An industrial automation brand sells drives and controls for packaging, indexing and handling machines. Its customers need a fanless AC servo motor that bolts to faces they already build, plugs into cables they already own, and positions without lost motion. The brand has no factory, so the motor is made under contract, 20,000 a year.

It runs at any duty within its rating, in 40 °C air, in splash and dust. The drive has its own cabinet, with fuses and overload protection. No holding brake is needed.

The maker is an electric-motor works. Dedicated tooling is acceptable at this volume, but winding insulation and final assembly are hand work.

| Item | Target or limit |
|---|---|
| Output | 0.85 kW: 5.39 N m continuous at 1,500 rpm; 13.8 N m peak; 3,000 rpm maximum |
| Drive supply | 200 V three-phase, 7.1 A continuous, 17 A peak |
| Position signal | 17 bits a turn, serial, on 5 V |
| Cogging | at most 2% of rated torque, peak to peak |
| Load at shaft end | 490 N across, 98 N along either way; rolling life 20,000 h at 3,000 rpm |
| Enclosure | IP67 except at the shaft opening; room there for a later lip seal |
| Size | at most 180 mm behind the mounting face, 125 mm above the axis, no wider than the flange |
| Mass | at most 8.5 kg |
| Machine face | 130 mm square; pilot 110 h7, 6 mm high; four 9 mm holes on a 145 mm circle, M8 screws put in from behind |
| Shaft end | 19 h6 x 40 mm, ending 58 mm from the face; key 5 x 5 x 25 mm; M5 end thread |
| Connectors | MIL-DTL-5015 box receptacles 18-10 (power) and 20-29 (signal), both upright on top |

# The design

## What the shaft and the drive demand

Three cases size the motor: 5.39 N m without end, 13.8 N m in bursts, and 490 N hanging on the shaft's tip. The current is fixed too, so the winding must give at least 5.39 / 7.1 = 0.76 N m/A continuously and 13.8 / 17 = 0.81 N m/A at peak. Peak torque decides.

## One rotor, no gear, short end turns

A smaller, faster motor with a gear would save copper. But 17 bits is 10 arcseconds a count, so 3 arcminutes of backlash hides 18 counts from an encoder on the motor's side. The rotor shaft is therefore the output.

Coils spread over many slots run smoothly, but their ends cross and stand out roughly 10 mm further at each end. That would take about 20 mm of the 180 mm allowed, for no more torque. I wind one coil on each of twelve teeth instead, facing eight magnets. The coil heads stand 10 mm out of a 50 mm core.

## Torque from 7.1 amps

The stator bore is 74 mm and the rotor 72 mm, a 1 mm gap. With about 0.89 T in it, a pole carries 0.82 mWb. Each coil has 140 turns, and the four coils of a phase lie in parallel: 140 x 0.866 x 0.82 mWb x 4 pole pairs x 3/√2 = 0.84 N m/A. That gives 6.0 N m at 7.1 A and 14.3 N m at 17 A, before losses and saturation. At 3,000 rpm the back-EMF is 0.84 / √3 x 314 = 152 V, within the 200 V supply.

The wire is 0.53 mm. Each coil takes about 21 m, so a phase has 0.41 ohm cold and about 0.57 hot: 3 x 7.1² x 0.57 = 86 W of copper loss.

Both cores are 100 stamped sheets of 0.5 mm electrical steel, baked together. Two million of each a year justify progressive dies. Moulded PBT rings cover the stator's ends, and one folded polyester film lines each slot. The film stands 3 mm out of the core for creepage.

## Magnets that stay on

The magnets are bonded to flats on the rotor core, between locating ribs. Their R17 crowns fall away from the bore, which smooths the field and so the cogging. At 3,000 rpm a 46 g magnet pulls outward with 0.046 x 0.032 x 314² = 145 N. A 0.3 mm sleeve of 304 tube carries that at about 13 MPa, and yields at about 205. Stamped brass rings at both ends give metal to drill away for balance.

## Bearings against a 490 N pull

The bearings' centres are 90 mm apart, and the load hangs 75 mm ahead of the front one. The rear carries 490 x 75 / 90 = 408 N and the front 898 N. A 6204 in front would last about 16,000 h at 3,000 rpm, which is too little. A 6206 gives about 57,000 h, and still over 40,000 h with the thrust and the wave washer's 130 N added; its 30 mm bore also slides over the shaft's 28 mm collar. A 6204 serves at the rear, for over 80,000 h.

The front bearing locates the shaft. The rear one slides, pushed by a wave washer of 130 N, so a 98 N thrust cannot shift the rotor through the front bearing's play.

The shaft is C45, turned and ground. At the root of its 19 mm end, 490 N x 40 mm gives 29 MPa in bending. The 1 mm fillet and the peak torque raise that to about 65 MPa, where C45 endures roughly 200.

## A finned case with free corners

A frame die-cast along its axis needs draft. At 1.5 degrees a side, a 2 mm fin 99 mm long would grow to 7.2 mm and close the 7 mm fin pitch. An extrusion in 6063-T6 needs none. It is sawn, bored in one chucking, tapped and painted.

The finned sides stop 39.5 mm from the centre line. That leaves the corners to the M8 screws, whose 13 mm heads clear the barrel by 3 mm.

The core is 0.18 mm larger than its seat and goes in with the frame at 160 °C. At 100 °C, 0.18 - 118 x 11.5e-6 x 80 = 0.07 mm of grip is left. With a 4 mm barrel wall and a friction of 0.1 it holds about 300 N m against 13.8, so no set screw is needed.

Flange, front cover, rear bracket, encoder cover and power box are A380 die castings, machined only at fits, joints and holes. Flange and bracket centre the rotor by spigots with 0.008 to 0.07 mm of play in the frame.

## Seventeen bits at the tail

A code disc fixed straight to the motor shaft would be simplest. But its reticle stands only 0.25 mm away, and the front bearing that places the shaft is 117 mm ahead. Over 60 K, steel and aluminium part by 117 x 11.5e-6 x 60 = 0.08 mm, and the length tolerances of flange, frame and bracket could take the rest.

So the encoder has its own die-cast housing and two 6800 bearings. Its stainless spindle sits in a 1:10 taper in the shaft, which has no lash. A stamped 0.4 mm leaf of spring steel stops the housing from turning but lets it shift: at 120 N/mm, 0.04 mm of offset loads the bearings with 5 N. The glass disc has 1,024 lines, and a controller is to divide each by 128: 131,072 steps, or 17 bits. That chip, its regulator and the serial driver are not in the model yet. A moulded ring holds the lamp under the disc.

## Leads, earth and water

On the bare frame, the power receptacle's solder cups would reach to 55 mm from the axis, into the winding's end ring. A box lifts them clear. Three leads make one turn inside it and end in a keyed plug, which passes through a window to a socket on the ring board. That board joins the coils, and no loose lead lies near the rotor.

The earth lead has its own lug and screw on the frame. Four bare feet under the box pass through its gasket and earth it; serrated washers earth the receptacle. Five signal wires run in a loop long enough to draw off the encoder cover.

O-rings seal the spigots and front cover, and rubber gaskets the other joints. Bearings, magnets, encoder optics, connectors, O-rings and screws are bought.

## Assembly and service

The wound, varnished stator goes into the hot frame from the front, and the rear bracket follows. The rotor is built and balanced, pressed into the front bearing in the flange, and guided in as one unit. Then come the power harness and box, the encoder, and its cover. To phase the encoder, direct current holds the rotor while the spindle is turned by its flats; then the taper screw is tightened. An M5 screw in the spindle pushes it off again, so the encoder can be changed without disturbing rotor or bracket, but it must then be phased anew.

## Check against the brief

- **Continuous torque:** to be tested. 7.1 A gives 6.0 N m before iron and bearing losses, but the wire carries 8 A/mm², and its temperature in 40 °C air is not yet known.
- **Peak torque:** to be tested. 14.3 N m leaves under 4% for saturation and losses, so saturation at 17 A must be worked out first.
- **Speed:** 152 V of back-EMF fits the supply; running under load at 3,000 rpm is to be tested.
- **Position signal:** not shown. The disc allows 17 bits, but the board's missing chips must be chosen and placed. Accuracy is to be tested, and the detector is specified by its kind, not yet chosen.
- **Cogging:** estimated at 1%, to be tested.
- **Shaft loads:** met, over 40,000 h of rolling life against 20,000. Grease life is to be tested.
- **IP67:** to be tested. The front cover's screws lie inside its O-ring and need sealant under their heads.
- **Lip seal:** room met, 9 mm deep. The recess is as cast and must be bored for a 28 x 47 x 7 seal.
- **Size:** met: 161 of 180 mm behind the face, 109.4 of 125 mm above the axis, 130 mm wide like the flange.
- **Mass:** met, about 7 of 8.5 kg.
- **Machine face, shaft end and connectors:** met in type and nominal size. The pilot's h7 and the shaft's h6 must still be added to the model's tolerances.

I accept some weak spots. Folding twelve slot films by hand takes an estimated 40 minutes a motor; a lining machine would remove that. There is no temperature sensor, so the drive must infer overload from current. The magnets have only 0.1 mm of play between their ribs and a narrow lead-in. Only its screws locate the power box.

design.py (build123d, millimetres) builds the pieces and their assembly, and ends with product, the parts list, where each made piece names the folder of its shop programs. Its other words: bodies: what moves as one, the first standing still; joins: how the copies of a body hold; joints: a tree, each at 0 in the pose drawn; flexible: thin and springy; cables: drawn only; order: each copy with the way it comes from, and how far; show: about six seconds of the product at work; stands: false if it is held, hung or bolted down; mounted: what a wall, door or bench holds; in_place: wound, tied or threaded where it sits; carries: the load of its use; yearly: how many are made in a year; spec: the ratings, loads, sizes and flows of such a product; drives: what moves each axis; tools: tool points with their payload; tolerances: datums, sizes and fits that matter, by piece. Part 1 of 3:

FILE: design.py
"""AC servo motor: 130 mm flange, 0.85 kW, 5.39 N m at 1500 rpm, 200 V, with a 17-bit serial encoder and no brake.

Pieces on the motor's axis are drawn with z toward the rear and y up. A station (..._AT) is a distance behind the mounting face.
Turned contours are lists of (radius, z); a third number rounds that corner.
"""

import math

from build123d import *


# Shop allowances
STOCK = 0.5  # on die-cast faces that are machined
DRAFT, CORE_DRAFT, MOULD_DRAFT = 1.5, 3, 0.5
CAST_R = 0.8  # corners of die castings
LEAD_IN = 0.5
EDGE_BREAK = 0.3  # chamfer on the cut edges of flange and frame that a hand meets; they are drawn square
SPIGOT_PLAY = 0.08  # off the diameter of the front cover's spigot
REGISTER_PLAY = 0.02  # off the spigots of flange and bracket, which centre the rotor in the stator
BEARING_GRIP = 0.01  # k5 journals
CLEARANCE_HOLE = {2.2: 2.4, 2.5: 2.7, 3: 3.4, 4: 4.5, 5: 5.5, 6: 6.6}
PITCH = {2.5: 0.45, 3: 0.5, 4: 0.7, 5: 0.8, 6: 1}
TAP_ROOM = 1.6  # pitches of drilled hole under a thread
GASKET_T, GASKET_GAP = 0.5, 0.4  # as cut, and squeezed

# Mounting face: 130 square, pilot 110 h7, four M8 bolts on PCD 145
SQUARE, CORNER_R, FLANGE_T = 130, 22, 12
PILOT_D, PILOT_H, RELIEF_W, RELIEF_H = 110, 6, 2, 0.4  # a relief at its root lets the face seat
BOLT_PCD, BOLT_HOLE, BOLT_BOSS_D, BOLT_BOSS_T, BOLT_NECK_W, CORNER_T = 145, 9, 18, 10.5, 6, 5
AXIS_H = SQUARE / 2

# Frame
FRAME_L, BARREL_R = 99, 63
SIDE_HALF, RAIL_W = 39.5, 16  # half of a finned side; the solid rail at one end of it takes the frame screws
FIN_T, FIN_PITCH, FIN_COUNT, FIN_R = 2, 7, 9, 0.8
FLAT_W = 51  # the flat on top
GROOVE_R, GROOVE_PITCH = 0.5, 2
RAIL_GROOVES, FLANK_GROOVES, BARREL_GROOVES = 6, 7, 6
TIE_PCD, TIE_ANGLE, TIE_SINK_D, TIE_SINK_H = 132, 30, 11, 6.5
TIE_THREAD = 16.5
TIE_WASHER = (6.1, 9.9, 1.6)  # DIN 7980 for M6, under the rear screws
FRONT_REGISTER_D, STATOR_SEAT_D, REAR_REGISTER_D = 121, 118, 117
SPIGOT_H, SEAL_CORD, SEAL_GROOVE_W, SEAL_GROOVE_H, SEAL_LAND = 5, 1.5, 2, 1.2, 1.2
WINDOW, WINDOW_AT = (19.4, 12.6, 2.5), 98.5  # for the power plug: width, length, corner
BRACKET_AT = FLANGE_T + FRAME_L
PLATE, PLATE_FILM, PLATE_T, PLATE_AT = (25, 38, 1), (31, 44, 1), 0.1, 39.5  # the label and its clear cover: width, length, corner

# Bearings (bore, outside, width), ISO 15
FRONT_BEARING, FRONT_BEARING_AT = (30, 62, 16), 9  # 6206
REAR_BEARING, REAR_BEARING_AT = (20, 47, 14), 100  # 6204
ENCODER_BEARING = (10, 19, 5)  # 6800
WAVE_OD, WAVE_ID, WAVE_T, WAVE_H = 46.6, 39.2, 0.6, 2.2  # 3.9 high when free; its 130 N outweigh the rated thrust
SHIM_ID, SHIM_T = 50, 0.3  # DIN 988, picked so that the seated cover nips the front outer ring by 0.05 at most
CLIP_T, CLIP_GROOVE_D, CLIP_GROOVE_W, CLIP_EDGE = 1.5, 28.6, 1.6, 2.1  # DIN 471 for 30 mm
CLIP_LUG, CLIP_LUG_W, CLIP_BACK, CLIP_GAP, CLIP_HOLE = 5, 4, 3.5, 4.2, 2

# Front cover, from its face
COVER_D, COVER_T, COVER_MOUTH_D = 102, 9, 104.8
COVER_SEAT_D, COVER_LEAD_IN = 103, 2.5  # a 20 degree lead-in for the O-ring, filled with sealant afterwards
COVER_GROOVE = 5  # ISO 3601-2 gland with a full land on each side
POCKETS, POCKET_R, POCKET_H, POCKET_RIB, POCKET_CORNER, POCKET_DRAFT = 12, (26.5, 46.5), 4.5, 4, 3, 5
COVER_PCD, COVER_ANGLE, COVER_SINK_D, COVER_SINK_H, COVER_BOSS_R = 88, 30, 10, 5.5, 9.5
RECESS_D, RECESS_FLOOR_D, RECESS_H, SHAFT_HOLE_D = 46.5, 45, 9, 30  # room for the optional lip seal
COVER_WEB, COVER_HUB, COVER_THREAD = 7, 11, 10
COVER_L = PILOT_H + FRONT_BEARING_AT - SHIM_T

# Inside of the flange
FLANGE_FLOOR = COVER_T - PILOT_H
FRONT_SEAT_END = FRONT_BEARING_AT + FRONT_BEARING[2]
FRONT_HUB_R, FRONT_HUB_END, FRONT_LIP_D = 34.5, 27, 55
RIM_WALL, RIM_LAND = 2, 24
WEB_T, RIB_T, FLANGE_RIBS, FLANGE_POCKET_R = 4, 3, 9, (36, 57.5)

# Rear bracket, from its joint with the frame
BRACKET_T, PLATFORM_H, BRACKET_R = 5, 9.6, 63.5
REAR_HUB_R, REAR_HUB_H, REAR_LIP_D, REAR_SEAT_PLAY = 27, 12, 38, 0.02  # the outer ring slides
BRACKET_POCKET_R, BRACKET_CHANNEL_R, WIDE_RIB_T = (29, 44), (47, 55), 6
BRACKET_RECESS_D, BRACKET_RECESS_H = 59, 0.7
STAND_D, STAND_H, STAND_THREAD, PLATFORM_FACE_R = 8, 5, 8.2, 40  # two stands for the encoder's tether
REAR_SEAT_FLOOR = REAR_BEARING_AT + REAR_BEARING[2] + WAVE_H - BRACKET_AT
ENCODER_AT = BRACKET_AT + PLATFORM_H

# Encoder cover, from its joint face
CAP_AT = ENCODER_AT + GASKET_GAP
CAP_L, CAP_R, CAP_WALL = 39, 44.5, 3
CAP_RIM_R, CAP_RIM_T, CAP_EAR, CAP_COVE_R = 48, 7, (-33.5, 22), 2
CAP_SCREW, CAP_THREAD = (42.5, -28), 8
CAP_FINS, CAP_FIN_PITCH, CAP_FIN_T, CAP_FIN_R, CAP_FIN_L = 5, 9, 3.4, 47.5, 40
CAP_RIB_ANGLES, CAP_RIB_R = (31, 40, 49), 47
PAD_W, PAD_ROOF, PAD_HOLE_D = 41, 5, 26
SCREW_SEAL = (3.6, 7.5, 1)  # the pad is tapped through, so each screw has a bonded seal

# Power box, from its foot
BOX_GASKET_T, BOX_GASKET_GAP = 1.5, 1.15  # NBR of 50 Shore A, as cut (within 0.2), and squeezed to the height of the box's feet
BOX_AT, BOX_TOP_LEVEL, BOX_SKIRT_LEVEL, BOX_WALL = 88, 21.4, 5.4, 3  # the levels are over the frame
BOX_H, BOX_SKIRT = BOX_TOP_LEVEL - BOX_GASKET_GAP, BOX_SKIRT_LEVEL - BOX_GASKET_GAP
BOX_FOOT, BOX_WAIST, BOX_TOP, BOX_SHOULDER, BOX_CORNER = (41, 47), (40.4, 43), (39.6, 39), 1.5, 2
BOX_HOLE_D, BOX_POST_D, BOX_THREAD = 23, 7.6, 5.4
BOX_STOP, BOX_STOP_D = (16, 19), 4  # four bare feet pass through the gasket and are clamped on the bare frame: they earth the box
SERRATED_WASHER, WASHER_TEETH = (3.2, 6, 0.4), 9  # DIN 6798 A for M3: they bite through the receptacle's finish and earth its shell
EARTH_HOLE, EARTH_LUG_ANGLE, EARTH_THREAD = (12.5, -1), 118, 10  # on the frame, from the middle of the box
LUG_T, LUG_L, LUG_TUBE_D, LUG_AXIS_H = 0.8, 14, 4.2, 2.2
LOCK_WASHER = (4.1, 7.6, 0.9)  # DIN 127 for M4

# Receptacles to MIL-DTL-5015: thread, bore, flange, hole spacing, rear body
POWER_SHELL = dict(thread=28.6, bore=24, square=35, holes=27, body=22)  # shell 18, 1 1/8-18 UNEF
FEEDBACK_SHELL = dict(thread=31.8, bore=27, square=38, holes=29.4, body=25)  # shell 20, 1 1/4-18 UNEF
SHELL_FLANGE_T, SHELL_H, SHELL_BODY_H, SHELL_FLOOR, SHELL_LIP, SHELL_PITCH, SHELL_TURNS = 3.2, 22.2, 7, 7, 2.5, 1.4, 10
SHELL_GASKET_T, SHELL_GASKET_GAP, CUP_L = 1, 0.8, 4
POWER_CONTACT_PITCH, FEEDBACK_CONTACT_R = 6.6, (4.5, 9)
POWER_PIN_D, FEEDBACK_PIN_D = 2.4, 1.6  # contact sizes 12 and 16
FEEDBACK_AT = 140
POWER_SHELL_H = AXIS_H + BOX_GASKET_GAP + BOX_H + SHELL_GASKET_GAP
FEEDBACK_SHELL_H = AXIS_H + SHELL_GASKET_GAP

SHAFT_D, SHAFT_END_L, SHAFT_OUT, COLLAR_D = 19, 40, 58, 28
KEY_W, KEY_L, KEYWAY_H, KEY_AT, END_THREAD = 5, 25, 3, -42, 12
KEYWAY_W = KEY_W - 0.03  # P9
SHAFT_ANGLE = -35  # of the key, from straight down
SHOULDER_D, CORE_SEAT_D, CORE_GRIP, NECK_D, STUB_D, TAIL_AT = 39, 36, 0.08, 26, 18, 126
TAPER_D, TAPER, TAPER_L, TAPER_ROOM, TAIL_THREAD = 9.25, 0.1, 10, 1, 10  # the encoder makers' 9.25 mm 1:10 taper, with an M4 under it

# Stator: 12 teeth, each with 140 turns of 0.53 wire (0.60 over the enamel) in eight plain layers, which leave a 2.6 mm lane for the winding needle.
# The four coils of a phase lie in parallel, in star: 0.84 N m/A with warm magnets, 153 V at 3000 rpm.
CORE_AT, SHEET_T, SHEETS = 30, 0.5, 100
TEETH, STATOR_BORE = 12, 74
STATOR_SHRINK = 0.18  # the frame goes on at 160 C; at 100 C, 0.07 of this is left
NOTCH_W, NOTCH_R, NOTCHES, NOTCH_ANGLE = 3.6, 56.4, 3, 15  # behind three teeth; they clock the sheets and the insulators
TOOTH_W, SHOE_R, SHOE_TIP, YOKE_R, SLOT_MOUTH, SLOT_CORNER = 10, 40, 1.5, 52, 3, 0.3
LINER_T, LINER_PLAY, LINER_BEND, LINER_LIP, LINER_CUFF = 0.25, 0.05, 0.25, 4.4, 3  # cuffs and lips give 3 mm of creepage to the core
INSULATOR_T, INSULATOR_R, SADDLE_H, SADDLE_EDGE = 1.6, 58.1, 4, 1
CHEEK_T, CHEEK_W, CHEEK_H, CHEEK_R = 1.8, 18.4, 10, 55.4
PEG_L, PEG_PLAY, REST_W, REST_H = 4, 0.05, 5, 12
PIN_D, PIN_L, PIN_SEAT, PIN_GRIP, PIN_HOLE_D, PIN_PLACE = 1, 10.5, 5.5, 0.01, 1.3, (53.6, 3)  # two terminal pins behind each tooth
COIL_W, COIL_L, WIRE_D = (18.2, 25), (66.6, 69.6), 0.53  # at the shoe and at the yoke
BOARD_T, RING_BOARD_R = 1.6, (39, 55.5)
POWER_SOCKET, POWER_SOCKET_Y, POWER_PITCH, PHASE_HOLE_D = (18.6, 14, 7.4), 47, 5.7, 1.8  # it faces the frame's window
POWER_PLUG, POWER_NOSE, POWER_LATCH = (17.4, 11, 6.2), (4.6, 7), (4, 1, 1)  # body; a way's side and length; width, thickness and lift
PHASE_PADS = [(way * POWER_PITCH, POWER_SOCKET_Y - 5) for way in (1, 0, -1)]  # U, V, W
CORE_L = SHEETS * SHEET_T
HALF_PITCH = 180 / TEETH
SLOT_ANGLES = [2 * k * HALF_PITCH for k in range(TEETH)]
TOOTH_ANGLES = [angle + HALF_PITCH for angle in SLOT_ANGLES]
LINER_L = CORE_L + 2 * LINER_CUFF
RING_BOARD_AT = CORE_AT + CORE_L + REST_H

# Rotor: 8 bread-loaf magnets under a sleeve, 1 mm from the stator.
# Their crowns fall away from the bore, which makes the field a sine: cogging is 1% of rated torque, peak to peak.
POLES, ROTOR_D, SLEEVE_T, SLEEVE_LEAD_IN = 8, 72, 0.3, (0.15, 0.5)
MAGNET_W, MAGNET_SEAT_R, MAGNET_CROWN_R, MAGNET_PLAY, POLE_RIB_R = 21, 28.5, 17, 0.1, 32
MAGNET_BOND, SLEEVE_BOND, MAGNET_LEAD_IN = 0.05, 0.15, (0.6, 1.5)  # epoxy under and over each magnet; its ends are bevelled for the sleeve
BALANCE_D, BALANCE_T = 68, 2
MAGNET_T = ROTOR_D / 2 - SLEEVE_T - SLEEVE_BOND - MAGNET_BOND - MAGNET_SEAT_R

# Encoder, from the rear bracket's platform. It rides on the shaft's taper, and a leaf tether keeps its housing from turning.
# Phasing: direct current from U to V and W holds the rotor, the spindle is turned by its flats until the index shows, and the taper screw is tightened.
# The controller stores what error is left.
TETHER_T, TETHER_SIDE, TETHER_PCD, TETHER_HOLE_D, ENCODER_ANGLE = 0.4, 56, 69, 22, 30
TETHER_ARM, TETHER_SLOT = 1.5, (46, 1.5)  # 120 N/mm across, 4 N/mm along and 4000 N m/rad about the axis
TETHER_RELIEFS, TETHER_RELIEF_D = 12, 6  # they clear the heads of the LED ring's screws, whichever way round the tether lies
EAR_W, EAR_R, FOOT_H, FLAT_WASHER = 12, 39.5, 7, (3.2, 7, 0.5)  # ISO 7089 for M3, captive
ENCODER_R, ENCODER_WALL, ENCODER_H, DECK = 30, 2, 25, (7, 10)
BOSS_D, BOSS_LIP_D, BOSS_FLOOR, GLUE_LINE = 23.5, 17, 8.5, 0.03
POST_PCD, POST_D, POST_THREAD, BOARD_BORE = 53, 6, 5.5, 11
DISC_D, DISC_BORE, DISC_T, DISC_Z, TRACK_R, TABLE_D = 40, 10, 1, 21, 16.5, 18
SPINDLE_GRIP, SPINDLE_COLLAR_D, SPINDLE_END, SPINDLE_FLATS = 0.004, 12, 31, (8, 3.5)  # ground k5 in the bearings
SPINDLE_BORE, JACK_THREAD = 5.2, 7  # an M5 screw in its tip pushes the spindle off the taper
LED_RING_R, LED_RING_T, LED_LEG_H, LED_LEG_D, LED_LEG_ANGLE, SHIELD_H, LED_SEAT = 22.2, 1.5, 8, 4.6, 60, 3, 4.5
LED_D, LED_H, LED_RIM = 4.7, 5.8, (5.4, 0.3)  # TO-18 can with a lens
LED_PADS, LED_HOLE_D = [(25.5, -1.27), (25.5, 1.27)], 1
DETECTOR, RETICLE = (3.9, 8.7, 1.75), (3.9, 5, 1)  # the reticle lies 0.25 from the disc, where the beam blurs a tenth of a line's pitch
SOCKET, SOCKET_Y = (9.5, 4.1, 4.3), 24  # JST GH, 5 ways
PLUG_W, PLUG_T, PLUG_L, PLUG_H, PLUG_PITCH, PLUG_GRIP = 7.6, 2.5, 5.7, 2, 1.25, 0.04
BOSS_TOP = BOSS_FLOOR + 2 * ENCODER_BEARING[2]
FOOT_Z = STAND_H + TETHER_T


def polar(radius, degrees):
    return radius * math.cos(math.radians(degrees)), radius * math.sin(math.radians(degrees))


def swung(x, y, degrees):
    point = Vector(x, y).rotate(Axis.Z, degrees)
    return point.X, point.Y


def bolt_circle(diameter, count, first):
    return [polar(diameter / 2, first + k * 360 / count) for k in range(count)]


def square_of(spacing):
    return [(x * spacing / 2, y * spacing / 2) for x, y in ((1, 1), (-1, 1), (-1, -1), (1, -1))]


def lean(height, degrees):
    return height * math.tan(math.radians(degrees))


BOLT_HOLES = bolt_circle(BOLT_PCD, 4, 45)
TIE_HOLES = bolt_circle(TIE_PCD, 4, TIE_ANGLE)
COVER_HOLES = bolt_circle(COVER_PCD, 3, COVER_ANGLE)
CAP_HOLES = bolt_circle(2 * math.hypot(*CAP_SCREW), 4, math.degrees(math.atan2(CAP_SCREW[1], CAP_SCREW[0])))
STAND_HOLES, FOOT_HOLES = bolt_circle(TETHER_PCD, 2, ENCODER_ANGLE), bolt_circle(TETHER_PCD, 2, ENCODER_ANGLE + 90)
POST_HOLES = bolt_circle(POST_PCD, 3, ENCODER_ANGLE)
LEG_HOLES = bolt_circle(2 * TRACK_R, 3, LED_LEG_ANGLE)
RELIEF_HOLES = bolt_circle(2 * TRACK_R, TETHER_RELIEFS, LED_LEG_ANGLE - ENCODER_ANGLE)
BOX_STOPS = [(x * BOX_STOP[0], y * BOX_STOP[1]) for x, y in square_of(2)]
PIN_HOLES = [swung(PIN_PLACE[0], way * PIN_PLACE[1], angle) for angle in TOOTH_ANGLES for way in (-1, 1)]
POWER_CONTACTS = square_of(POWER_CONTACT_PITCH)
FEEDBACK_CONTACTS = [*bolt_circle(2 * FEEDBACK_CONTACT_R[1], 12, 105), *bolt_circle(2 * FEEDBACK_CONTACT_R[0], 5, 90)]
POWER_LETTERS, FEEDBACK_LETTERS = "ADCB", "MLKJHGFEDCBANTSRP"  # pin inserts 18-10 and 20-29: on the mating face the letters run clockwise from the key


# ---------------------------------------------------------------- features

UPRIGHT = (Align.CENTER, Align.CENTER, Align.MIN)


def outline(points, plane=Plane.XY):
    """A closed sketch through (u, v) or (u, v, corner radius)."""
    with BuildSketch(plane) as sketch:
        Polygon(*[p[:2] for p in points], align=None)
        for u, v, radius in (p for p in points if len(p) == 3):
            fillet(sketch.vertices().sort_by_distance((u, v))[0], radius)
    return sketch.sketch


def half_section(*points):
    return outline(points, Plane.XZ)


def to_axis(contour):
    """The half section between a contour and the axis."""
    return half_section((0, contour[0][1]), *contour, (0, contour[-1][1]))


def to_level(contour, z):
    """The half section between a contour and a plane across the axis."""
    return half_section((contour[0][0], z), *contour, (contour[-1][0], z))


def band(inner_d, outer_d, z0, z1):
    return half_section((inner_d / 2, z0), (outer_d / 2, z0), (outer_d / 2, z1), (inner_d / 2, z1))


def drafted(sketch, start, end, angle, end_radius=0):
    """Each face of a sketch drawn out from z = start to z = end, narrowing by the draft angle, with its far edges rounded."""
    base, prisms = Plane((0, 0, start), z_dir=(0, 0, end - start)), []
    for face in sketch.faces():
        with BuildPart() as prism:
            extrude(Pos(0, 0, start) * face, amount=abs(end - start), dir=base.z_dir)
            draft(prism.faces().filter_by(Plane.XY, reverse=True), base, angle)
            if end_radius:
                fillet(prism.edges().group_by(Axis(base.origin, base.z_dir))[-1], end_radius)
        prisms.append(prism.part)
    return prisms


def block(width, length, radius=0, at=(0, 0)):
    with BuildSketch() as sketch:
        with Locations(at):
            Rectangle(width, length)
        if radius:
            fillet(sketch.vertices(), radius)
    return sketch.sketch


def sectors(radii, corner, ribs=(), bosses=(), boss_r=0):
    """Pockets in a ring, parted by spokes (count, first angle, width) and by round bosses."""
    with BuildSketch() as sketch:
        Circle(radii[1])
        Circle(radii[0], mode=Mode.SUBTRACT)
        for count, first, width in ribs:
            with PolarLocations(sum(radii) / 2, count, first):
                Rectangle(radii[1] - radii[0] + width, width, mode=Mode.SUBTRACT)
        if bosses:
            with Locations(*bosses):
                Circle(boss_r, mode=Mode.SUBTRACT)
        fillet([v for v in sketch.vertices() if abs(v.Y) > 1e-6], corner)
    return sketch.sketch


def tapped(size, depth):
    """A blind tapped hole from z = 0 downward: the thread at its major diameter, and the tap drill under it."""
    core, floor = (size - PITCH[size]) / 2, -depth - TAP_ROOM * PITCH[size]
    with BuildPart() as hole:
        revolve(half_section((0, 0), (size / 2, 0), (size / 2, -depth), (core, -depth), (core, floor), (0, floor - lean(core, 20))), Axis.Z)
    return hole.part


def core_pin(d, depth, angle=CORE_DRAFT):
    """A cored hole from z = 0 downward."""
    with BuildPart() as pin:
        revolve(to_axis([(d / 2, 0), (d / 2 - lean(depth, angle), -depth, 0.6)]), Axis.Z)
    return pin.part


def from_rear(points, z):
    return [Location((x, y, z)) for x, y in points]


def from_front(points, z):
    return [Location((x, y, z), (180, 0, 0)) for x, y in points]


def from_top(points, height, z):
    """Places on a face that looks up, round a centre at z; their y points to the front."""
    return [Location((x, height, z - y), (-90, 0, 0)) for x, y in points]


# ---------------------------------------------------------------- housing

FLANGE_REACH = 85  # beyond the corners
FLANGE_FACE = [(COVER_SEAT_D / 2 - 1, -PILOT_H), (PILOT_D / 2 - LEAD_IN, -PILOT_H), (PILOT_D / 2, LEAD_IN - PILOT_H), (PILOT_D / 2, 0), (FLANGE_REACH, 0)]
PILOT_RELIEF = [(PILOT_D / 2, -RELIEF_W), (PILOT_D / 2 - RELIEF_H, -2 * RELIEF_H), (PILOT_D / 2 - RELIEF_H, 0, RELIEF_H), (PILOT_D / 2 + 1, 0)]
FLANGE_BORE = [(COVER_MOUTH_D / 2, -PILOT_H), (COVER_SEAT_D / 2, COVER_LEAD_IN - PILOT_H), (COVER_SEAT_D / 2, FLANGE_FLOOR),
               (FRONT_BEARING[1] / 2 + LEAD_IN, FLANGE_FLOOR), (FRONT_BEARING[1] / 2, FLANGE_FLOOR + LEAD_IN), (FRONT_BEARING[1] / 2, FRONT_SEAT_END),
               (FRONT_LIP_D / 2, FRONT_SEAT_END), (FRONT_LIP_D / 2, FRONT_HUB_END + 1)]
FRONT_SPIGOT_R = (FRONT_REGISTER_D - REGISTER_PLAY) / 2
FLANGE_BACK = [(FRONT_SPIGOT_R - LEAD_IN, FLANGE_T + SPIGOT_H), (FRONT_SPIGOT_R, FLANGE_T + SPIGOT_H - LEAD_IN), (FRONT_SPIGOT_R, FLANGE_T), (FLANGE_REACH, FLANGE_T)]


def front_flange_casting():
    back, level, seat_r, lip_r = FLANGE_T + STOCK, FLANGE_T + SPIGOT_H, FRONT_BEARING[1] / 2, FRONT_LIP_D / 2
    with BuildPart() as casting:
        add(drafted(block(SQUARE, SQUARE, CORNER_R), -STOCK, back, DRAFT))
        # The corners are thinned behind, and each has a boss for its bolt
        with BuildSketch(mode=Mode.PRIVATE) as relief:
            with Locations((SIDE_HALF, SIDE_HALF)):
                Rectangle(SIDE_HALF, SIDE_HALF, align=(Align.MIN, Align.MIN))
            Circle(BARREL_R, mode=Mode.SUBTRACT)
            fillet(relief.vertices(), 0.9)
        with BuildSketch(mode=Mode.PRIVATE) as boss:
            with Locations(Location(BOLT_HOLES[0], 45 + 180)):
                Circle(BOLT_BOSS_D / 2)
                Rectangle(BOLT_PCD / 2 - FRONT_SPIGOT_R, BOLT_NECK_W, align=(Align.MIN, Align.CENTER))
            fillet(boss.vertices(), 1.5)
        with PolarLocations(0, 4):
            add(drafted(relief.sketch, back, CORNER_T, CORE_DRAFT, 0.4), mode=Mode.SUBTRACT)
            add(drafted(boss.sketch, CORNER_T, BOLT_BOSS_T, CORE_DRAFT, CAST_R))
        # Pilot; spigot and bearing hub
        revolve(to_axis([(PILOT_D / 2 + STOCK, -PILOT_H - STOCK), (PILOT_D / 2 + STOCK + lean(PILOT_H, DRAFT), -STOCK, CAST_R), (PILOT_D / 2 + 2, -STOCK), (PILOT_D / 2 + 2, 0)]), Axis.Z)
        revolve(to_axis([(FRONT_SPIGOT_R + STOCK + lean(SPIGOT_H, CORE_DRAFT), back), (FRONT_SPIGOT_R + STOCK, level),
                         (FRONT_HUB_R + lean(FRONT_HUB_END - level, CORE_DRAFT), level, CAST_R), (FRONT_HUB_R, FRONT_HUB_END, CAST_R)]), Axis.Z)
        # Cored seats of the cover and the bearing
        revolve(to_axis([(COVER_SEAT_D / 2 - 0.3, -PILOT_H - STOCK), (COVER_SEAT_D / 2 - 0.8, FLANGE_FLOOR - STOCK, CAST_R), (seat_r - 0.3, FLANGE_FLOOR - STOCK),
                         (seat_r - 1.1, FRONT_SEAT_END - STOCK, CAST_R), (lip_r - STOCK, FRONT_SEAT_END - STOCK), (lip_r - 0.7, FRONT_HUB_END)]), Axis.Z, mode=Mode.SUBTRACT)
        ribs = [(FLANGE_RIBS, COVER_ANGLE, RIB_T)]
        add(drafted(sectors(FLANGE_POCKET_R, 1.5, ribs, COVER_HOLES, 4.5), level, FLANGE_FLOOR + WEB_T, CORE_DRAFT, CAST_R), mode=Mode.SUBTRACT)
        with BuildSketch(mode=Mode.PRIVATE) as savers:  # keep the rim's walls even
            Rectangle(SQUARE - 2 * RIM_WALL, 2 * (SIDE_HALF - RIM_WALL))
            Rectangle(2 * (SIDE_HALF - RIM_WALL), SQUARE - 2 * RIM_WALL)
            Circle(FRONT_SPIGOT_R + 1, mode=Mode.SUBTRACT)
            with PolarLocations(AXIS_H, 4):
                Rectangle(RIM_LAND, RIM_LAND, mode=Mode.SUBTRACT)
            with Locations(*TIE_HOLES):
                Rectangle(TIE_SINK_D + 2 * RIM_WALL, TIE_SINK_D + 2 * RIM_WALL, mode=Mode.SUBTRACT)
            add([f for f in savers.faces() if f.area > 20], mode=Mode.REPLACE)
            fillet(savers.vertices(), 1)
        add(drafted(savers.sketch, back, WEB_T, CORE_DRAFT, 0.5), mode=Mode.SUBTRACT)
        # Holes and counterbores are cored, and drilled out later
        with Locations(*from_front(COVER_HOLES, FLANGE_FLOOR - STOCK)):
            add(core_pin(3.8, COVER_THREAD), mode=Mode.SUBTRACT)
        with Locations(*from_front(BOLT_HOLES, -STOCK)):
            add(core_pin(BOLT_HOLE - STOCK, BOLT_BOSS_T - 1.5), mode=Mode.SUBTRACT)
        with Locations(*from_front(TIE_HOLES, -STOCK)):
            add(core_pin(TIE_SINK_D - STOCK, TIE_SINK_H), mode=Mode.SUBTRACT)
        with Locations(*from_rear(TIE_HOLES, back)):
            add(core_pin(CLEARANCE_HOLE[6] - STOCK, CORNER_T), mode=Mode.SUBTRACT)
    return casting.part


def make_front_flange():
    with BuildPart() as flange:
        add(front_flange_casting())
        revolve(to_level(FLANGE_FACE, -PILOT_H - 1), Axis.Z, mode=Mode.SUBTRACT)
        revolve(half_section(*PILOT_RELIEF), Axis.Z, mode=Mode.SUBTRACT)
        revolve(to_axis(FLANGE_BORE), Axis.Z, mode=Mode.SUBTRACT)
        revolve(to_level(FLANGE_BACK, FRONT_HUB_END), Axis.Z, mode=Mode.SUBTRACT)
        groove = FLANGE_T + SEAL_LAND
        revolve(band(FRONT_REGISTER_D - 2 * SEAL_GROOVE_H, FRONT_REGISTER_D, groove, groove + SEAL_GROOVE_W), Axis.Z, mode=Mode.SUBTRACT)
        with Locations(*from_rear(BOLT_HOLES, FLANGE_T)):
            Hole(BOLT_HOLE / 2)
        with Locations(*from_front(TIE_HOLES, 0)):
            CounterBoreHole(CLEARANCE_HOLE[6] / 2, TIE_SINK_D / 2, TIE_SINK_H)
        with Locations(*from_front(COVER_HOLES, FLANGE_FLOOR)):
            add(tapped(5, COVER_THREAD), mode=Mode.SUBTRACT)
    return flange.part


COVER_LAND_R = COVER_SEAT_D / 2 - 0.1
COVER_SPIGOT_R = (FRONT_BEARING[1] - SPIGOT_PLAY) / 2
COVER_RIM = [(COVER_D / 2, 0), (COVER_D / 2, COVER_LEAD_IN), (COVER_LAND_R, COVER_LEAD_IN + 1), (COVER_LAND_R, COVER_T + STOCK)]
COVER_BACK = [(FRONT_LIP_D / 2 - 1, COVER_L), (COVER_SPIGOT_R - LEAD_IN, COVER_L), (COVER_SPIGOT_R, COVER_L - LEAD_IN), (COVER_SPIGOT_R, COVER_T),
              (COVER_LAND_R - LEAD_IN, COVER_T), (COVER_LAND_R + LEAD_IN, COVER_T - 2 * LEAD_IN)]


def front_cover_casting():
    back, end = COVER_T + STOCK, COVER_L + STOCK
    with BuildPart() as casting:
        revolve(half_section((RECESS_D / 2, 0, 0.5), (COVER_LAND_R + 0.3, 0), (COVER_LAND_R + 0.3 + lean(back, DRAFT), back),
                             (COVER_SPIGOT_R + 0.7, back), (COVER_SPIGOT_R + 0.4, end), (FRONT_LIP_D / 2, end), (FRONT_LIP_D / 2 - 0.4, COVER_HUB, 1),
                             (SHAFT_HOLE_D / 2 - STOCK, COVER_HUB), (SHAFT_HOLE_D / 2 - 0.7, RECESS_H), (RECESS_FLOOR_D / 2, RECESS_H, CAST_R)), Axis.Z)
        pockets = sectors(POCKET_R, POCKET_CORNER, [(POCKETS, 0, POCKET_RIB)], COVER_HOLES, COVER_BOSS_R)
        add(drafted(pockets, 0, POCKET_H, POCKET_DRAFT, 1.8), mode=Mode.SUBTRACT)
        hollows = sectors((COVER_SPIGOT_R + 1, POCKET_R[1]), 2, [(3, COVER_ANGLE, COVER_SINK_D)])
        add(drafted(hollows, back, COVER_WEB, 2 * CORE_DRAFT, 1), mode=Mode.SUBTRACT)
        with Locations(*from_front(COVER_HOLES, 0)):
            add(core_pin(COVER_SINK_D - STOCK, COVER_SINK_H - STOCK, POCKET_DRAFT), mode=Mode.SUBTRACT)
    return casting.part


def make_front_cover():
    with BuildPart() as cover:
        add(front_cover_casting())
        revolve(half_section(*COVER_RIM, (PILOT_D / 2, COVER_T + STOCK), (PILOT_D / 2, 0)), Axis.Z, mode=Mode.SUBTRACT)
        revolve(band(COVER_SEAT_D - 2 * SEAL_GROOVE_H, PILOT_D, COVER_GROOVE, COVER_GROOVE + SEAL_GROOVE_W), Axis.Z, mode=Mode.SUBTRACT)
        revolve(to_level(COVER_BACK, COVER_L + 1), Axis.Z, mode=Mode.SUBTRACT)
        Hole(SHAFT_HOLE_D / 2)
        with Locations(*from_front(COVER_HOLES, 0)):
            CounterBoreHole(CLEARANCE_HOLE[5] / 2, COVER_SINK_D / 2, COVER_SINK_H)
    return cover.part


def finned_outline():
    """Each side has a screw rail and nine fins, set round like a pinwheel; top and bottom are filled to a flat."""
    with BuildSketch() as profile:
        Circle(BARREL_R)
        Rectangle(FLAT_W, SQUARE)
        with PolarLocations(SQUARE / 2, 4):
            with Locations((0, SIDE_HALF)):
                Rectangle(SQUARE / 4, RAIL_W, align=(Align.MAX, Align.MAX))
            with Locations(*[(0, k * FIN_PITCH - SIDE_HALF) for k in range(FIN_COUNT)]):
                Rectangle(SQUARE / 4, FIN_T, align=(Align.MAX, Align.MIN))
        fillet([v for v in profile.vertices() if abs(v.Y) > 1e-6], FIN_R)
    return profile.sketch


def frame_profile():
    """The extrusion's outline, with its fine grooves."""
    with BuildSketch() as profile:
        add(finned_outline())
        with PolarLocations(0, 4):
            on_rail = [(SQUARE / 2, SIDE_HALF - (k + 1) * GROOVE_PITCH) for k in range(RAIL_GROOVES)]
            on_flanks = [(SQUARE / 2 - (k + 1) * GROOVE_PITCH, way * SIDE_HALF) for k in range(FLANK_GROOVES) for way in (-1, 1)]
            on_barrel = [polar(BARREL_R, 45 + math.degrees((k - (BARREL_GROOVES - 1) / 2) * GROOVE_PITCH / BARREL_R)) for k in range(BARREL_GROOVES)]
            with Locations(*on_rail, *on_flanks, *on_barrel):
                Circle(GROOVE_R, mode=Mode.SUBTRACT)
    return profile.sketch


WINDOW_H = AXIS_H - REAR_REGISTER_D / 2 + 1.5
STATOR_START, STATOR_STOP = CORE_AT - FLANGE_T, CORE_AT + CORE_L - FLANGE_T
FRAME_BORE = [(FRONT_REGISTER_D / 2 + LEAD_IN, 0), (FRONT_REGISTER_D / 2, 1), (FRONT_REGISTER_D / 2, STATOR_START - 6), (STATOR_SEAT_D / 2, STATOR_START - 1),
              (STATOR_SEAT_D / 2, STATOR_STOP), (REAR_REGISTER_D / 2, STATOR_STOP), (REAR_REGISTER_D / 2, FRAME_L - 1), (REAR_REGISTER_D / 2 + LEAD_IN, FRAME_L)]


def make_frame():
    with BuildPart() as frame:
        extrude(frame_profile(), amount=FRAME_L)
        revolve(to_axis(FRAME_BORE), Axis.Z, mode=Mode.SUBTRACT)
        with Locations(*from_front(TIE_HOLES, 0), *from_rear(TIE_HOLES, FRAME_L)):
            add(tapped(6, TIE_THREAD), mode=Mode.SUBTRACT)
        with Locations(*from_top(square_of(POWER_SHELL["holes"]), AXIS_H, BOX_AT - FLANGE_T)):
            add(tapped(3, BOX_THREAD), mode=Mode.SUBTRACT)
        with Locations(*from_top([EARTH_HOLE], AXIS_H, BOX_AT - FLANGE_T)):
            add(tapped(4, EARTH_THREAD), mode=Mode.SUBTRACT)
        extrude(from_top([(0, 0)], AXIS_H, WINDOW_AT - FLANGE_T)[0] * block(*WINDOW), amount=-WINDOW_H, mode=Mode.SUBTRACT)
    return frame.part


def cap_rim():
    """Outline of the joint between rear bracket and encoder cover: a circle, four ears and the receptacle's pad."""
    with BuildSketch() as rim:
        Circle(CAP_RIM_R - 0.3)
        with PolarLocations(CAP_RIM_R, 4):
            with Locations((0, CAP_EAR[0])):
                Rectangle(CAP_RIM_R / 2, CAP_EAR[1] - CAP_EAR[0], align=(Align.MAX, Align.MIN))
        Rectangle(2 * CAP_EAR[1], AXIS_H - 0.3, align=(Align.CENTER, Align.MIN))
        fillet(rim.vertices(), 2)
    return rim.sketch


def cap_room():
    """Mouth of the encoder cover: the cup, and the tunnel under the receptacle."""
    with BuildSketch() as room:
        Circle(CAP_R - CAP_WALL)
        Rectangle(PAD_W - 2 * CAP_WALL, AXIS_H - PAD_ROOF, align=(Align.CENTER, Align.MIN))
        fillet([v for v in room.vertices() if v.Y > 1], 2.5)
    return room.sketch


BRACKET_REACH = 78  # beyond the rails
REAR_SPIGOT_R, REAR_SEAT_R = (REAR_REGISTER_D - REGISTER_PLAY) / 2, (REAR_BEARING[1] + REAR_SEAT_PLAY) / 2
BRACKET_FACE = [(REAR_SPIGOT_R - LEAD_IN, -SPIGOT_H), (REAR_SPIGOT_R, LEAD_IN - SPIGOT_H), (REAR_SPIGOT_R, 0), (BRACKET_REACH, 0)]
BRACKET_BORE = [(REAR_SEAT_R + LEAD_IN, -REAR_HUB_H), (REAR_SEAT_R, 1 - REAR_HUB_H), (REAR_SEAT_R, REAR_SEAT_FLOOR),
                (REAR_LIP_D / 2, REAR_SEAT_FLOOR), (REAR_LIP_D / 2, PLATFORM_H)]
STAND_TOP = PLATFORM_H + STAND_H
BRACKET_BACK = [((TETHER_PCD - STAND_D) / 2 - 1, STAND_TOP), (PLATFORM_FACE_R, STAND_TOP), (PLATFORM_FACE_R, PLATFORM_H), (BRACKET_REACH, PLATFORM_H)]


def rear_bracket_casting():
    top, recess = PLATFORM_H + STOCK, PLATFORM_H - BRACKET_RECESS_H
    with BuildPart() as casting:
        with BuildSketch(mode=Mode.PRIVATE) as plate:
            Circle(BRACKET_R)
            Rectangle(SQUARE, 2 * SIDE_HALF)
            Rectangle(2 * SIDE_HALF, SQUARE)
            fillet(plate.vertices(), 2)
        add(drafted(plate.sketch, -STOCK, BRACKET_T, DRAFT))
        add(drafted(cap_rim(), BRACKET_T, top, DRAFT))
        # Spigot and bearing hub, with the cored seat
        revolve(to_axis([(REAR_HUB_R, -REAR_HUB_H, CAST_R), (REAR_HUB_R + lean(REAR_HUB_H - SPIGOT_H, CORE_DRAFT), -SPIGOT_H, CAST_R),
                         (REAR_SPIGOT_R + STOCK, -SPIGOT_H), (REAR_SPIGOT_R + STOCK + lean(SPIGOT_H, CORE_DRAFT), -STOCK, CAST_R), (REAR_SPIGOT_R + 2, -STOCK), (REAR_SPIGOT_R + 2, 0)]), Axis.Z)
        revolve(to_axis([(REAR_SEAT_R - 0.3, -REAR_HUB_H), (REAR_SEAT_R - 1, REAR_SEAT_FLOOR - STOCK, CAST_R), (REAR_LIP_D / 2 - 0.4, REAR_SEAT_FLOOR - STOCK),
                         (REAR_LIP_D / 2 - 0.7, recess), (BRACKET_RECESS_D / 2 - 0.2, recess), (BRACKET_RECESS_D / 2, top)]), Axis.Z, mode=Mode.SUBTRACT)
        with Locations(*from_rear(STAND_HOLES, top)):
            Cone(STAND_D / 2 + lean(STAND_H, CORE_DRAFT), STAND_D / 2, STAND_H, align=UPRIGHT)
        # Ribbed inside: the wide ribs carry the stands, the bosses take the cover's screws
        ribs = [(2, ENCODER_ANGLE, WIDE_RIB_T), (2, ENCODER_ANGLE + 60, RIB_T), (2, ENCODER_ANGLE + 120, RIB_T)]
        add(drafted(sectors(BRACKET_POCKET_R, 2, ribs), -SPIGOT_H, PLATFORM_H - WEB_T, CORE_DRAFT, 1), mode=Mode.SUBTRACT)
        channel = sectors(BRACKET_CHANNEL_R, 1.5, bosses=CAP_HOLES, boss_r=5.5)
        add(drafted(channel, -SPIGOT_H, BRACKET_T - WEB_T, POCKET_DRAFT, CAST_R), mode=Mode.SUBTRACT)
        add(drafted(block(PAD_W - 2 * CAP_WALL, 11, 2.5, (0, AXIS_H - PAD_ROOF - 5.5)), top, WEB_T, POCKET_DRAFT, 1), mode=Mode.SUBTRACT)
        with Locations(*from_rear(CAP_HOLES, top)):
            add(core_pin(3, CAP_THREAD, DRAFT), mode=Mode.SUBTRACT)
    return casting.part


def make_rear_bracket():
    with BuildPart() as bracket:
        add(rear_bracket_casting())
        revolve(to_level(BRACKET_BACK, STAND_TOP + 1), Axis.Z, mode=Mode.SUBTRACT)
        revolve(to_level(BRACKET_FACE, -REAR_HUB_H), Axis.Z, mode=Mode.SUBTRACT)
        revolve(to_axis(BRACKET_BORE), Axis.Z, mode=Mode.SUBTRACT)
        revolve(band(REAR_REGISTER_D - 2 * SEAL_GROOVE_H, REAR_REGISTER_D, -SEAL_LAND - SEAL_GROOVE_W, -SEAL_LAND), Axis.Z, mode=Mode.SUBTRACT)
        with Locations(*TIE_HOLES):
            Hole(CLEARANCE_HOLE[6] / 2)
        with Locations(*from_rear(CAP_HOLES, PLATFORM_H)):
            add(tapped(4, CAP_THREAD), mode=Mode.SUBTRACT)
        with Locations(*from_rear(STAND_HOLES, STAND_TOP)):
            add(tapped(3, STAND_THREAD), mode=Mode.SUBTRACT)
    return bracket.part


PAD_CAST_H = AXIS_H + 1.4  # the pad's draft and stock are milled off


def encoder_cover_casting():
    with BuildPart() as casting:
        with BuildSketch(mode=Mode.PRIVATE) as cup:
            Circle(CAP_R)
            Rectangle(PAD_W, PAD_CAST_H, align=(Align.CENTER, Align.MIN))
            fillet([v for v in cup.vertices() if v.Y > 1], 2)
        add(drafted(cup.sketch, -STOCK, CAP_L, DRAFT, CAST_R))
        add(drafted(cap_rim(), -STOCK, CAP_RIM_T, DRAFT))
        # The cup blends into the rim. Level fins run round the back, upright ones hang underneath, and short ribs fill the quarters.
        root, toe = CAP_RIM_T - 1, CAP_R + CAP_COVE_R
        revolve(to_axis([(toe, root), (toe, CAP_RIM_T), (CAP_R, CAP_RIM_T, CAP_COVE_R), (CAP_R - 1, 2 * CAP_RIM_T)]), Axis.Z)
        with GridLocations(0, CAP_FIN_PITCH, 1, CAP_FINS):
            add(drafted(block(2 * CAP_FIN_R, CAP_FIN_T, 1.5), root, CAP_FIN_L, DRAFT, 0.5))
        with GridLocations(CAP_FIN_PITCH, 0, CAP_FINS, 1):
            add(drafted(block(CAP_FIN_T, 12, 1.5, (0, 6 - CAP_FIN_R)), root, CAP_L - 1, DRAFT, 0.5))
        with Locations(*[Rotation(0, 0, side + way * angle) for side in (0, 180) for way in (1, -1) for angle in CAP_RIB_ANGLES]):
            add(drafted(block(8, CAP_FIN_T, 1.5, (CAP_RIB_R - 4, 0)), root, CAP_L - 1, DRAFT, 0.5))
        add(drafted(cap_room(), -STOCK, CAP_L - CAP_WALL, DRAFT, 1.2), mode=Mode.SUBTRACT)
    return casting.part


def make_encoder_cover():
    with BuildPart() as cover:
        add(encoder_cover_casting())
        split(bisect_by=Plane.XY)
        split(bisect_by=Plane.XZ.offset(-AXIS_H))
        with Locations(*CAP_HOLES):
            Hole(CLEARANCE_HOLE[4] / 2)
        with Locations(*from_top([(0, 0)], AXIS_H, FEEDBACK_AT - CAP_AT)):
            Hole(PAD_HOLE_D / 2, depth=2 * PAD_ROOF)
        with Locations(*from_top(square_of(FEEDBACK_SHELL["holes"]), AXIS_H, FEEDBACK_AT - CAP_AT)):
            add(tapped(3, PAD_ROOF + 3), mode=Mode.SUBTRACT)
    return cover.part

def box_room(width, length, post_d):
    """Inside of the power box at one level; the four screw posts are tied to the side walls."""
    with BuildSketch() as room:
        Rectangle(width, length)
        for x, y in square_of(POWER_SHELL["holes"] + 20 - post_d):
            add(block(20, 20, post_d / 2, (x, y)), mode=Mode.SUBTRACT)
        fillet([v for v in room.vertices() if abs(v.X) > width / 2 - 0.01 or abs(v.Y) > length / 2 - 0.01], 1)
    return room.sketch


BOX_PARTING, BOX_MOUTH = -STOCK, (BOX_FOOT[0] - 2 * BOX_WALL, BOX_FOOT[1] - 2 * BOX_WALL - 1)


def power_box_casting():
    top, roof, skirt = BOX_H + STOCK, BOX_H - BOX_WALL, 2 * lean(BOX_SKIRT, DRAFT)
    with BuildPart() as casting:
        levels = [(BOX_PARTING, BOX_FOOT), (BOX_SKIRT, (BOX_FOOT[0] - skirt, BOX_FOOT[1] - skirt)), (BOX_SKIRT + BOX_SHOULDER, BOX_WAIST), (top, BOX_TOP)]
        loft([Pos(0, 0, z) * block(*size, BOX_CORNER) for z, size in levels], ruled=True)
        rooms = [(BOX_PARTING, *BOX_MOUTH, BOX_POST_D), (roof, BOX_TOP[0] - 2 * BOX_WALL - 0.5, BOX_TOP[1] - 2 * BOX_WALL + 1, BOX_POST_D + 1.4)]
        loft([Pos(0, 0, z) * box_room(*room) for z, *room in rooms], ruled=True, mode=Mode.SUBTRACT)
        revolve(to_axis([(BOX_HOLE_D / 2 - 0.3, BOX_H - SHELL_BODY_H), (BOX_HOLE_D / 2 - 0.7, top)]), Axis.Z, mode=Mode.SUBTRACT)
        with Locations(*from_front(square_of(POWER_SHELL["holes"]), BOX_PARTING)):
            add(core_pin(4.4, roof - 2, DRAFT), mode=Mode.SUBTRACT)
        with Locations(*from_front(BOX_STOPS, BOX_PARTING)):
            Cone(BOX_STOP_D / 2 + STOCK, BOX_STOP_D / 2 + 0.3, BOX_GASKET_GAP, align=UPRIGHT)
    return casting.part


def make_power_box():
    with BuildPart() as box:
        add(power_box_casting())
        split(bisect_by=Plane.XY)
        split(bisect_by=Plane.XY.offset(BOX_H), keep=Keep.BOTTOM)
        with Locations(*from_front(BOX_STOPS, 0)):
            Cylinder(BOX_STOP_D / 2, BOX_GASKET_GAP, align=UPRIGHT)
        with Locations((0, 0, BOX_H)):
            Hole(BOX_HOLE_D / 2, depth=SHELL_BODY_H)
        with Locations(*square_of(POWER_SHELL["holes"])):
            Hole(CLEARANCE_HOLE[3] / 2)
    return box.part


def make_box_gasket():
    with BuildPart() as gasket:
        with BuildSketch():
            add(block(*BOX_FOOT, BOX_CORNER))
            add(box_room(*BOX_MOUTH, BOX_POST_D), mode=Mode.SUBTRACT)
            with Locations(*BOX_STOPS):
                Circle(BOX_STOP_D / 2 + 0.25, mode=Mode.SUBTRACT)
            with Locations(*square_of(POWER_SHELL["holes"])):
                Circle(CLEARANCE_HOLE[3] / 2, mode=Mode.SUBTRACT)
        extrude(amount=BOX_GASKET_T)
    return gasket.part


def make_cover_gasket():
    with BuildPart() as gasket:
        with BuildSketch():
            add(cap_rim())
            add(cap_room(), mode=Mode.SUBTRACT)
            with Locations(*CAP_HOLES):
                Circle(CLEARANCE_HOLE[4] / 2, mode=Mode.SUBTRACT)
        extrude(amount=GASKET_T)
    return gasket.part


def make_label(size):
    with BuildPart() as label:
        extrude(block(*size), amount=PLATE_T)
    return label.part


# ---------------------------------------------------------------- stator


def round_the_slot(side, yoke):
    """One side of a slot, its mirror image, and the corner between them at the yoke."""
    return [*[(x, -y) for x, y in side], (yoke / math.cos(math.radians(HALF_PITCH)), 0), *side[::-1]]


def slot_corners():
    """One winding slot, lying on the x axis, from inside the bore round to it again."""
    side = [(STATOR_BORE / 2 - 1, SLOT_MOUTH / 2), (STATOR_BORE / 2 + SHOE_TIP, SLOT_MOUTH / 2), *(swung(r, -TOOTH_W / 2, HALF_PITCH) for r in (SHOE_R, YOKE_R))]
    return [(*corner, SLOT_CORNER) for corner in round_the_slot(side, YOKE_R)]


def notch_corners():
    outside = STATOR_SEAT_D / 2 + 2 * SLOT_CORNER
    return [(x, way * NOTCH_W / 2, SLOT_CORNER) for way, x in ((1, NOTCH_R), (-1, NOTCH_R), (-1, outside), (1, outside))]


def make_stator_lamination():
    with BuildPart() as sheet:
        with BuildSketch():
            Circle((STATOR_SEAT_D + STATOR_SHRINK) / 2)
            Circle(STATOR_BORE / 2, mode=Mode.SUBTRACT)
            with PolarLocations(0, TEETH):
                add(outline(slot_corners()), mode=Mode.SUBTRACT)
            with PolarLocations(0, NOTCHES, NOTCH_ANGLE):
                add(outline(notch_corners()), mode=Mode.SUBTRACT)
        extrude(amount=SHEET_T)
    return sheet.part


def liner_corners(inset):
    """From lip to lip round a slot on the x axis, so far from the iron."""
    shoe, yoke, flank = SHOE_R + inset, YOKE_R - inset, TOOTH_W / 2 + inset
    return round_the_slot([swung(along, -across, HALF_PITCH) for along, across in ((shoe, TOOTH_W / 2 + LINER_LIP), (shoe, flank), (yoke, flank))], yoke)


def make_slot_liner():
    """One unbroken film for each slot, standing out of the core at both ends."""
    def folded(corners, radius):
        return [corners[0], *[(*corner, radius) for corner in corners[1:-1]], corners[-1]]

    outside, inside = folded(liner_corners(LINER_PLAY), LINER_BEND + LINER_T), folded(liner_corners(LINER_PLAY + LINER_T), LINER_BEND)
    with BuildPart() as liner:
        extrude(outline(outside + inside[::-1]), amount=LINER_L, dir=(0, 0, 1))
    return liner.part


def make_tooth_insulator():
    """Covers one end of the core (z = 0): a saddle and an inner cheek for each tooth, on a ring that carries the terminal pins and the board."""
    shoe, peg_t = SHOE_R - CHEEK_T, INSULATOR_R - NOTCH_R - 0.2
    with BuildPart() as insulator:
        revolve(to_axis([(INSULATOR_R, 0), (INSULATOR_R - lean(INSULATOR_T, DRAFT), INSULATOR_T), (CHEEK_R + 0.2, INSULATOR_T, 0.5), (CHEEK_R, REST_H)]), Axis.Z)
        add(drafted(outline(bolt_circle(2 * YOKE_R / math.cos(math.radians(HALF_PITCH)) + 0.3, TEETH, 0)), REST_H, 0, MOULD_DRAFT), mode=Mode.SUBTRACT)
        with BuildSketch(mode=Mode.PRIVATE) as bays:  # for the wire ends, between the board's rests
            with PolarLocations(YOKE_R, TEETH, HALF_PITCH):
                Rectangle(2 * (INSULATOR_R - YOKE_R), 2 * lean(YOKE_R, HALF_PITCH) - REST_W)
        add(drafted(bays.sketch, REST_H, CHEEK_H, CORE_DRAFT), mode=Mode.SUBTRACT)
        with BuildPart(mode=Mode.PRIVATE) as tooth:
            add(drafted(block(YOKE_R - shoe, TOOTH_W, at=((YOKE_R + shoe) / 2 + 1, 0)), 0, SADDLE_H, MOULD_DRAFT))
            fillet(tooth.edges().group_by(Axis.Z)[-1].filter_by(Axis.X), SADDLE_EDGE)
            narrow = CHEEK_W / 2 - lean(CHEEK_T, HALF_PITCH)
            add(drafted(outline([(shoe, -narrow), (SHOE_R, -CHEEK_W / 2), (SHOE_R, CHEEK_W / 2), (shoe, narrow)]), 0, CHEEK_H, MOULD_DRAFT))
            hollow = block(YOKE_R - SHOE_R, TOOTH_W - 2 * INSULATOR_T, 0.8, ((YOKE_R + SHOE_R) / 2, 0))
            add(drafted(hollow, 0, SADDLE_H - INSULATOR_T, DRAFT), mode=Mode.SUBTRACT)
        with PolarLocations(0, TEETH, HALF_PITCH):
            add(tooth.part)
        with PolarLocations(0, NOTCHES, NOTCH_ANGLE):
            add(drafted(block(peg_t, NOTCH_W - 2 * PEG_PLAY, 0.5, (NOTCH_R + 0.1 + peg_t / 2, 0)), 0, -PEG_L, DRAFT, 0.3))
        with Locations(*from_rear(PIN_HOLES, CHEEK_H)):
            Hole((PIN_D - PIN_GRIP) / 2, depth=PIN_SEAT)
    return insulator.part


def make_coil():
    """The winding on the tooth that lies on the x axis; each of its two ends is wrapped round a terminal pin."""
    inset, (pin_x, pin_y) = LINER_PLAY + LINER_T, PIN_PLACE
    inner, outer, level = SHOE_R + inset, YOKE_R - inset, CORE_L / 2 + CHEEK_H
    with BuildPart() as coil:  # all turns as one body
        for x, width, length in zip((inner, outer), COIL_W, COIL_L):
            with BuildSketch(Plane.YZ.offset(x)):
                RectangleRounded(width, length, width / 2 - TOOTH_W / 2)
        loft(ruled=True)
        with BuildSketch(Plane.YZ.offset(inner)):
            RectangleRounded(TOOTH_W + 2 * (inset + LINER_PLAY), CORE_L + 2 * SADDLE_H, SADDLE_EDGE)
        extrude(amount=outer - inner, mode=Mode.SUBTRACT)
        with Locations((pin_x, -pin_y, level), (pin_x, pin_y, level)):
            Cylinder(PIN_D / 2 + WIRE_D, 3 * WIRE_D, align=UPRIGHT)
            with Locations(Location((0, 0, 2 * WIRE_D), (0, -115, 0))):
                Cylinder(WIRE_D / 2, 2 * (pin_x - outer), align=UPRIGHT)
            Hole(PIN_D / 2, depth=4 * WIRE_D)
    return coil.part


def make_connection_board():
    with BuildPart() as board:
        with BuildSketch():
            Circle(RING_BOARD_R[1])
            Circle(RING_BOARD_R[0], mode=Mode.SUBTRACT)
            with Locations(*PIN_HOLES):
                Circle(PIN_HOLE_D / 2, mode=Mode.SUBTRACT)
            with Locations(*PHASE_PADS):
                Circle(PHASE_HOLE_D / 2, mode=Mode.SUBTRACT)
        extrude(amount=BOARD_T)
    return board.part


# ---------------------------------------------------------------- rotor

FRONT_JOURNAL_R, REAR_JOURNAL_R = (FRONT_BEARING[0] + BEARING_GRIP) / 2, (REAR_BEARING[0] + BEARING_GRIP) / 2
CORE_SEAT_R = (CORE_SEAT_D + CORE_GRIP) / 2  # over a straight knurl
CLIP_GROOVE_AT = FRONT_BEARING_AT - CLIP_GROOVE_W
JOURNAL_AT, COLLAR_AT = CLIP_GROOVE_AT - CLIP_EDGE, SHAFT_END_L - SHAFT_OUT
CORE_SEAT_AT, CORE_SEAT_END, STUB_AT = CORE_AT - BALANCE_T, REAR_BEARING_AT - 5, REAR_BEARING_AT + REAR_BEARING[2] + 1
SHAFT_FRONT = [(SHAFT_D / 2 - 1, -SHAFT_OUT), (SHAFT_D / 2, 1 - SHAFT_OUT), (SHAFT_D / 2, COLLAR_AT, 1),
               (COLLAR_D / 2 - LEAD_IN, COLLAR_AT), (COLLAR_D / 2, COLLAR_AT + 1), (COLLAR_D / 2, JOURNAL_AT),
               (FRONT_JOURNAL_R - 0.3, JOURNAL_AT), (FRONT_JOURNAL_R, JOURNAL_AT + LEAD_IN), (FRONT_JOURNAL_R, FRONT_SEAT_END), (SHOULDER_D / 2, FRONT_SEAT_END)]
SHAFT_REAR = [(STUB_D / 2 - LEAD_IN, TAIL_AT), (STUB_D / 2, TAIL_AT - LEAD_IN), (STUB_D / 2, STUB_AT),
              (REAR_JOURNAL_R - LEAD_IN, STUB_AT), (REAR_JOURNAL_R, STUB_AT - 1), (REAR_JOURNAL_R, REAR_BEARING_AT),
              (NECK_D / 2, REAR_BEARING_AT), (NECK_D / 2, CORE_SEAT_END, 1), (CORE_SEAT_R - LEAD_IN, CORE_SEAT_END), (CORE_SEAT_R, CORE_SEAT_END - 1.5),
              (CORE_SEAT_R, CORE_SEAT_AT), (SHOULDER_D / 2, CORE_SEAT_AT)]
TAPER_FLOOR_AT = TAIL_AT - TAPER_L - TAPER_ROOM
SHAFT_SOCKET = [(TAPER_D / 2 + LEAD_IN, TAIL_AT), *[((TAPER_D - TAPER * depth) / 2, TAIL_AT - depth) for depth in (LEAD_IN, TAPER_L + TAPER_ROOM)]]
KEY_PLACE = Plane((0, KEYWAY_H - SHAFT_D / 2, KEY_AT), x_dir=(0, 0, 1), z_dir=(0, -1, 0))


def make_shaft():
    with BuildPart() as shaft:
        revolve(to_axis(SHAFT_FRONT + SHAFT_REAR[::-1]), Axis.Z)
        revolve(band(CLIP_GROOVE_D, SHOULDER_D, CLIP_GROOVE_AT, FRONT_BEARING_AT), Axis.Z, mode=Mode.SUBTRACT)
        with BuildSketch(KEY_PLACE):
            SlotOverall(KEY_L, KEYWAY_W)
        extrude(amount=KEY_W, mode=Mode.SUBTRACT)
        revolve(to_axis(SHAFT_SOCKET), Axis.Z, mode=Mode.SUBTRACT)
        with Locations((0, 0, TAPER_FLOOR_AT)):
            add(tapped(4, TAIL_THREAD), mode=Mode.SUBTRACT)
        with Locations(*from_front([(0, 0)], -SHAFT_OUT)):
            add(tapped(5, END_THREAD), mode=Mode.SUBTRACT)
    return shaft.part


def rotor_corners():
    """A flat for each magnet, and a locating rib between each two."""
    half = (MAGNET_W + MAGNET_PLAY) / 2
    rib = math.sqrt(POLE_RIB_R**2 - half**2)
    pole = [Vector(rib, -half), Vector(MAGNET_SEAT_R, -half), Vector(MAGNET_SEAT_R, half), Vector(rib, half)]
    corners = [corner.rotate(Axis.Z, k * 360 / POLES) for k in range(POLES) for corner in pole]
    return [(corner.X, corner.Y, SLOT_CORNER) for corner in corners]


def make_rotor_lamination():
    with BuildPart() as sheet:
        extrude(outline(rotor_corners()), amount=SHEET_T)
        Hole(CORE_SEAT_D / 2)
    return sheet.part


def make_balance_ring():
    with BuildPart() as ring:
        revolve(band(CORE_SEAT_D, BALANCE_D, 0, BALANCE_T), Axis.Z)
    return ring.part


def make_magnet():
    length, (drop, run) = CORE_L - 2 * MAGNET_PLAY, MAGNET_LEAD_IN
    with BuildPart() as magnet:
        with BuildSketch() as loaf:
            with Locations((MAGNET_T - MAGNET_CROWN_R, 0)):
                Circle(MAGNET_CROWN_R)
            Rectangle(MAGNET_W, MAGNET_W, align=(Align.MIN, Align.CENTER), mode=Mode.INTERSECT)
            chamfer(loaf.vertices().group_by(Axis.X)[0], SLOT_CORNER)
        extrude(amount=length)
        for end, way in ((0, 1), (length, -1)):
            bevel = half_section((MAGNET_T - drop, end), (MAGNET_T + drop, end), (MAGNET_T + drop, end + 2 * way * run))
            extrude(bevel, amount=MAGNET_W / 2, both=True, mode=Mode.SUBTRACT)
    return magnet.part


SLEEVE_MOUTH = [(ROTOR_D / 2 - SLEEVE_T + SLEEVE_LEAD_IN[0], 0), (ROTOR_D / 2 - SLEEVE_T, SLEEVE_LEAD_IN[1])]


def make_magnet_sleeve():
    with BuildPart() as sleeve:
        revolve(half_section(*SLEEVE_MOUTH, (ROTOR_D / 2 - SLEEVE_T, CORE_L), (ROTOR_D / 2, CORE_L), (ROTOR_D / 2, 0)), Axis.Z)
    return sleeve.part
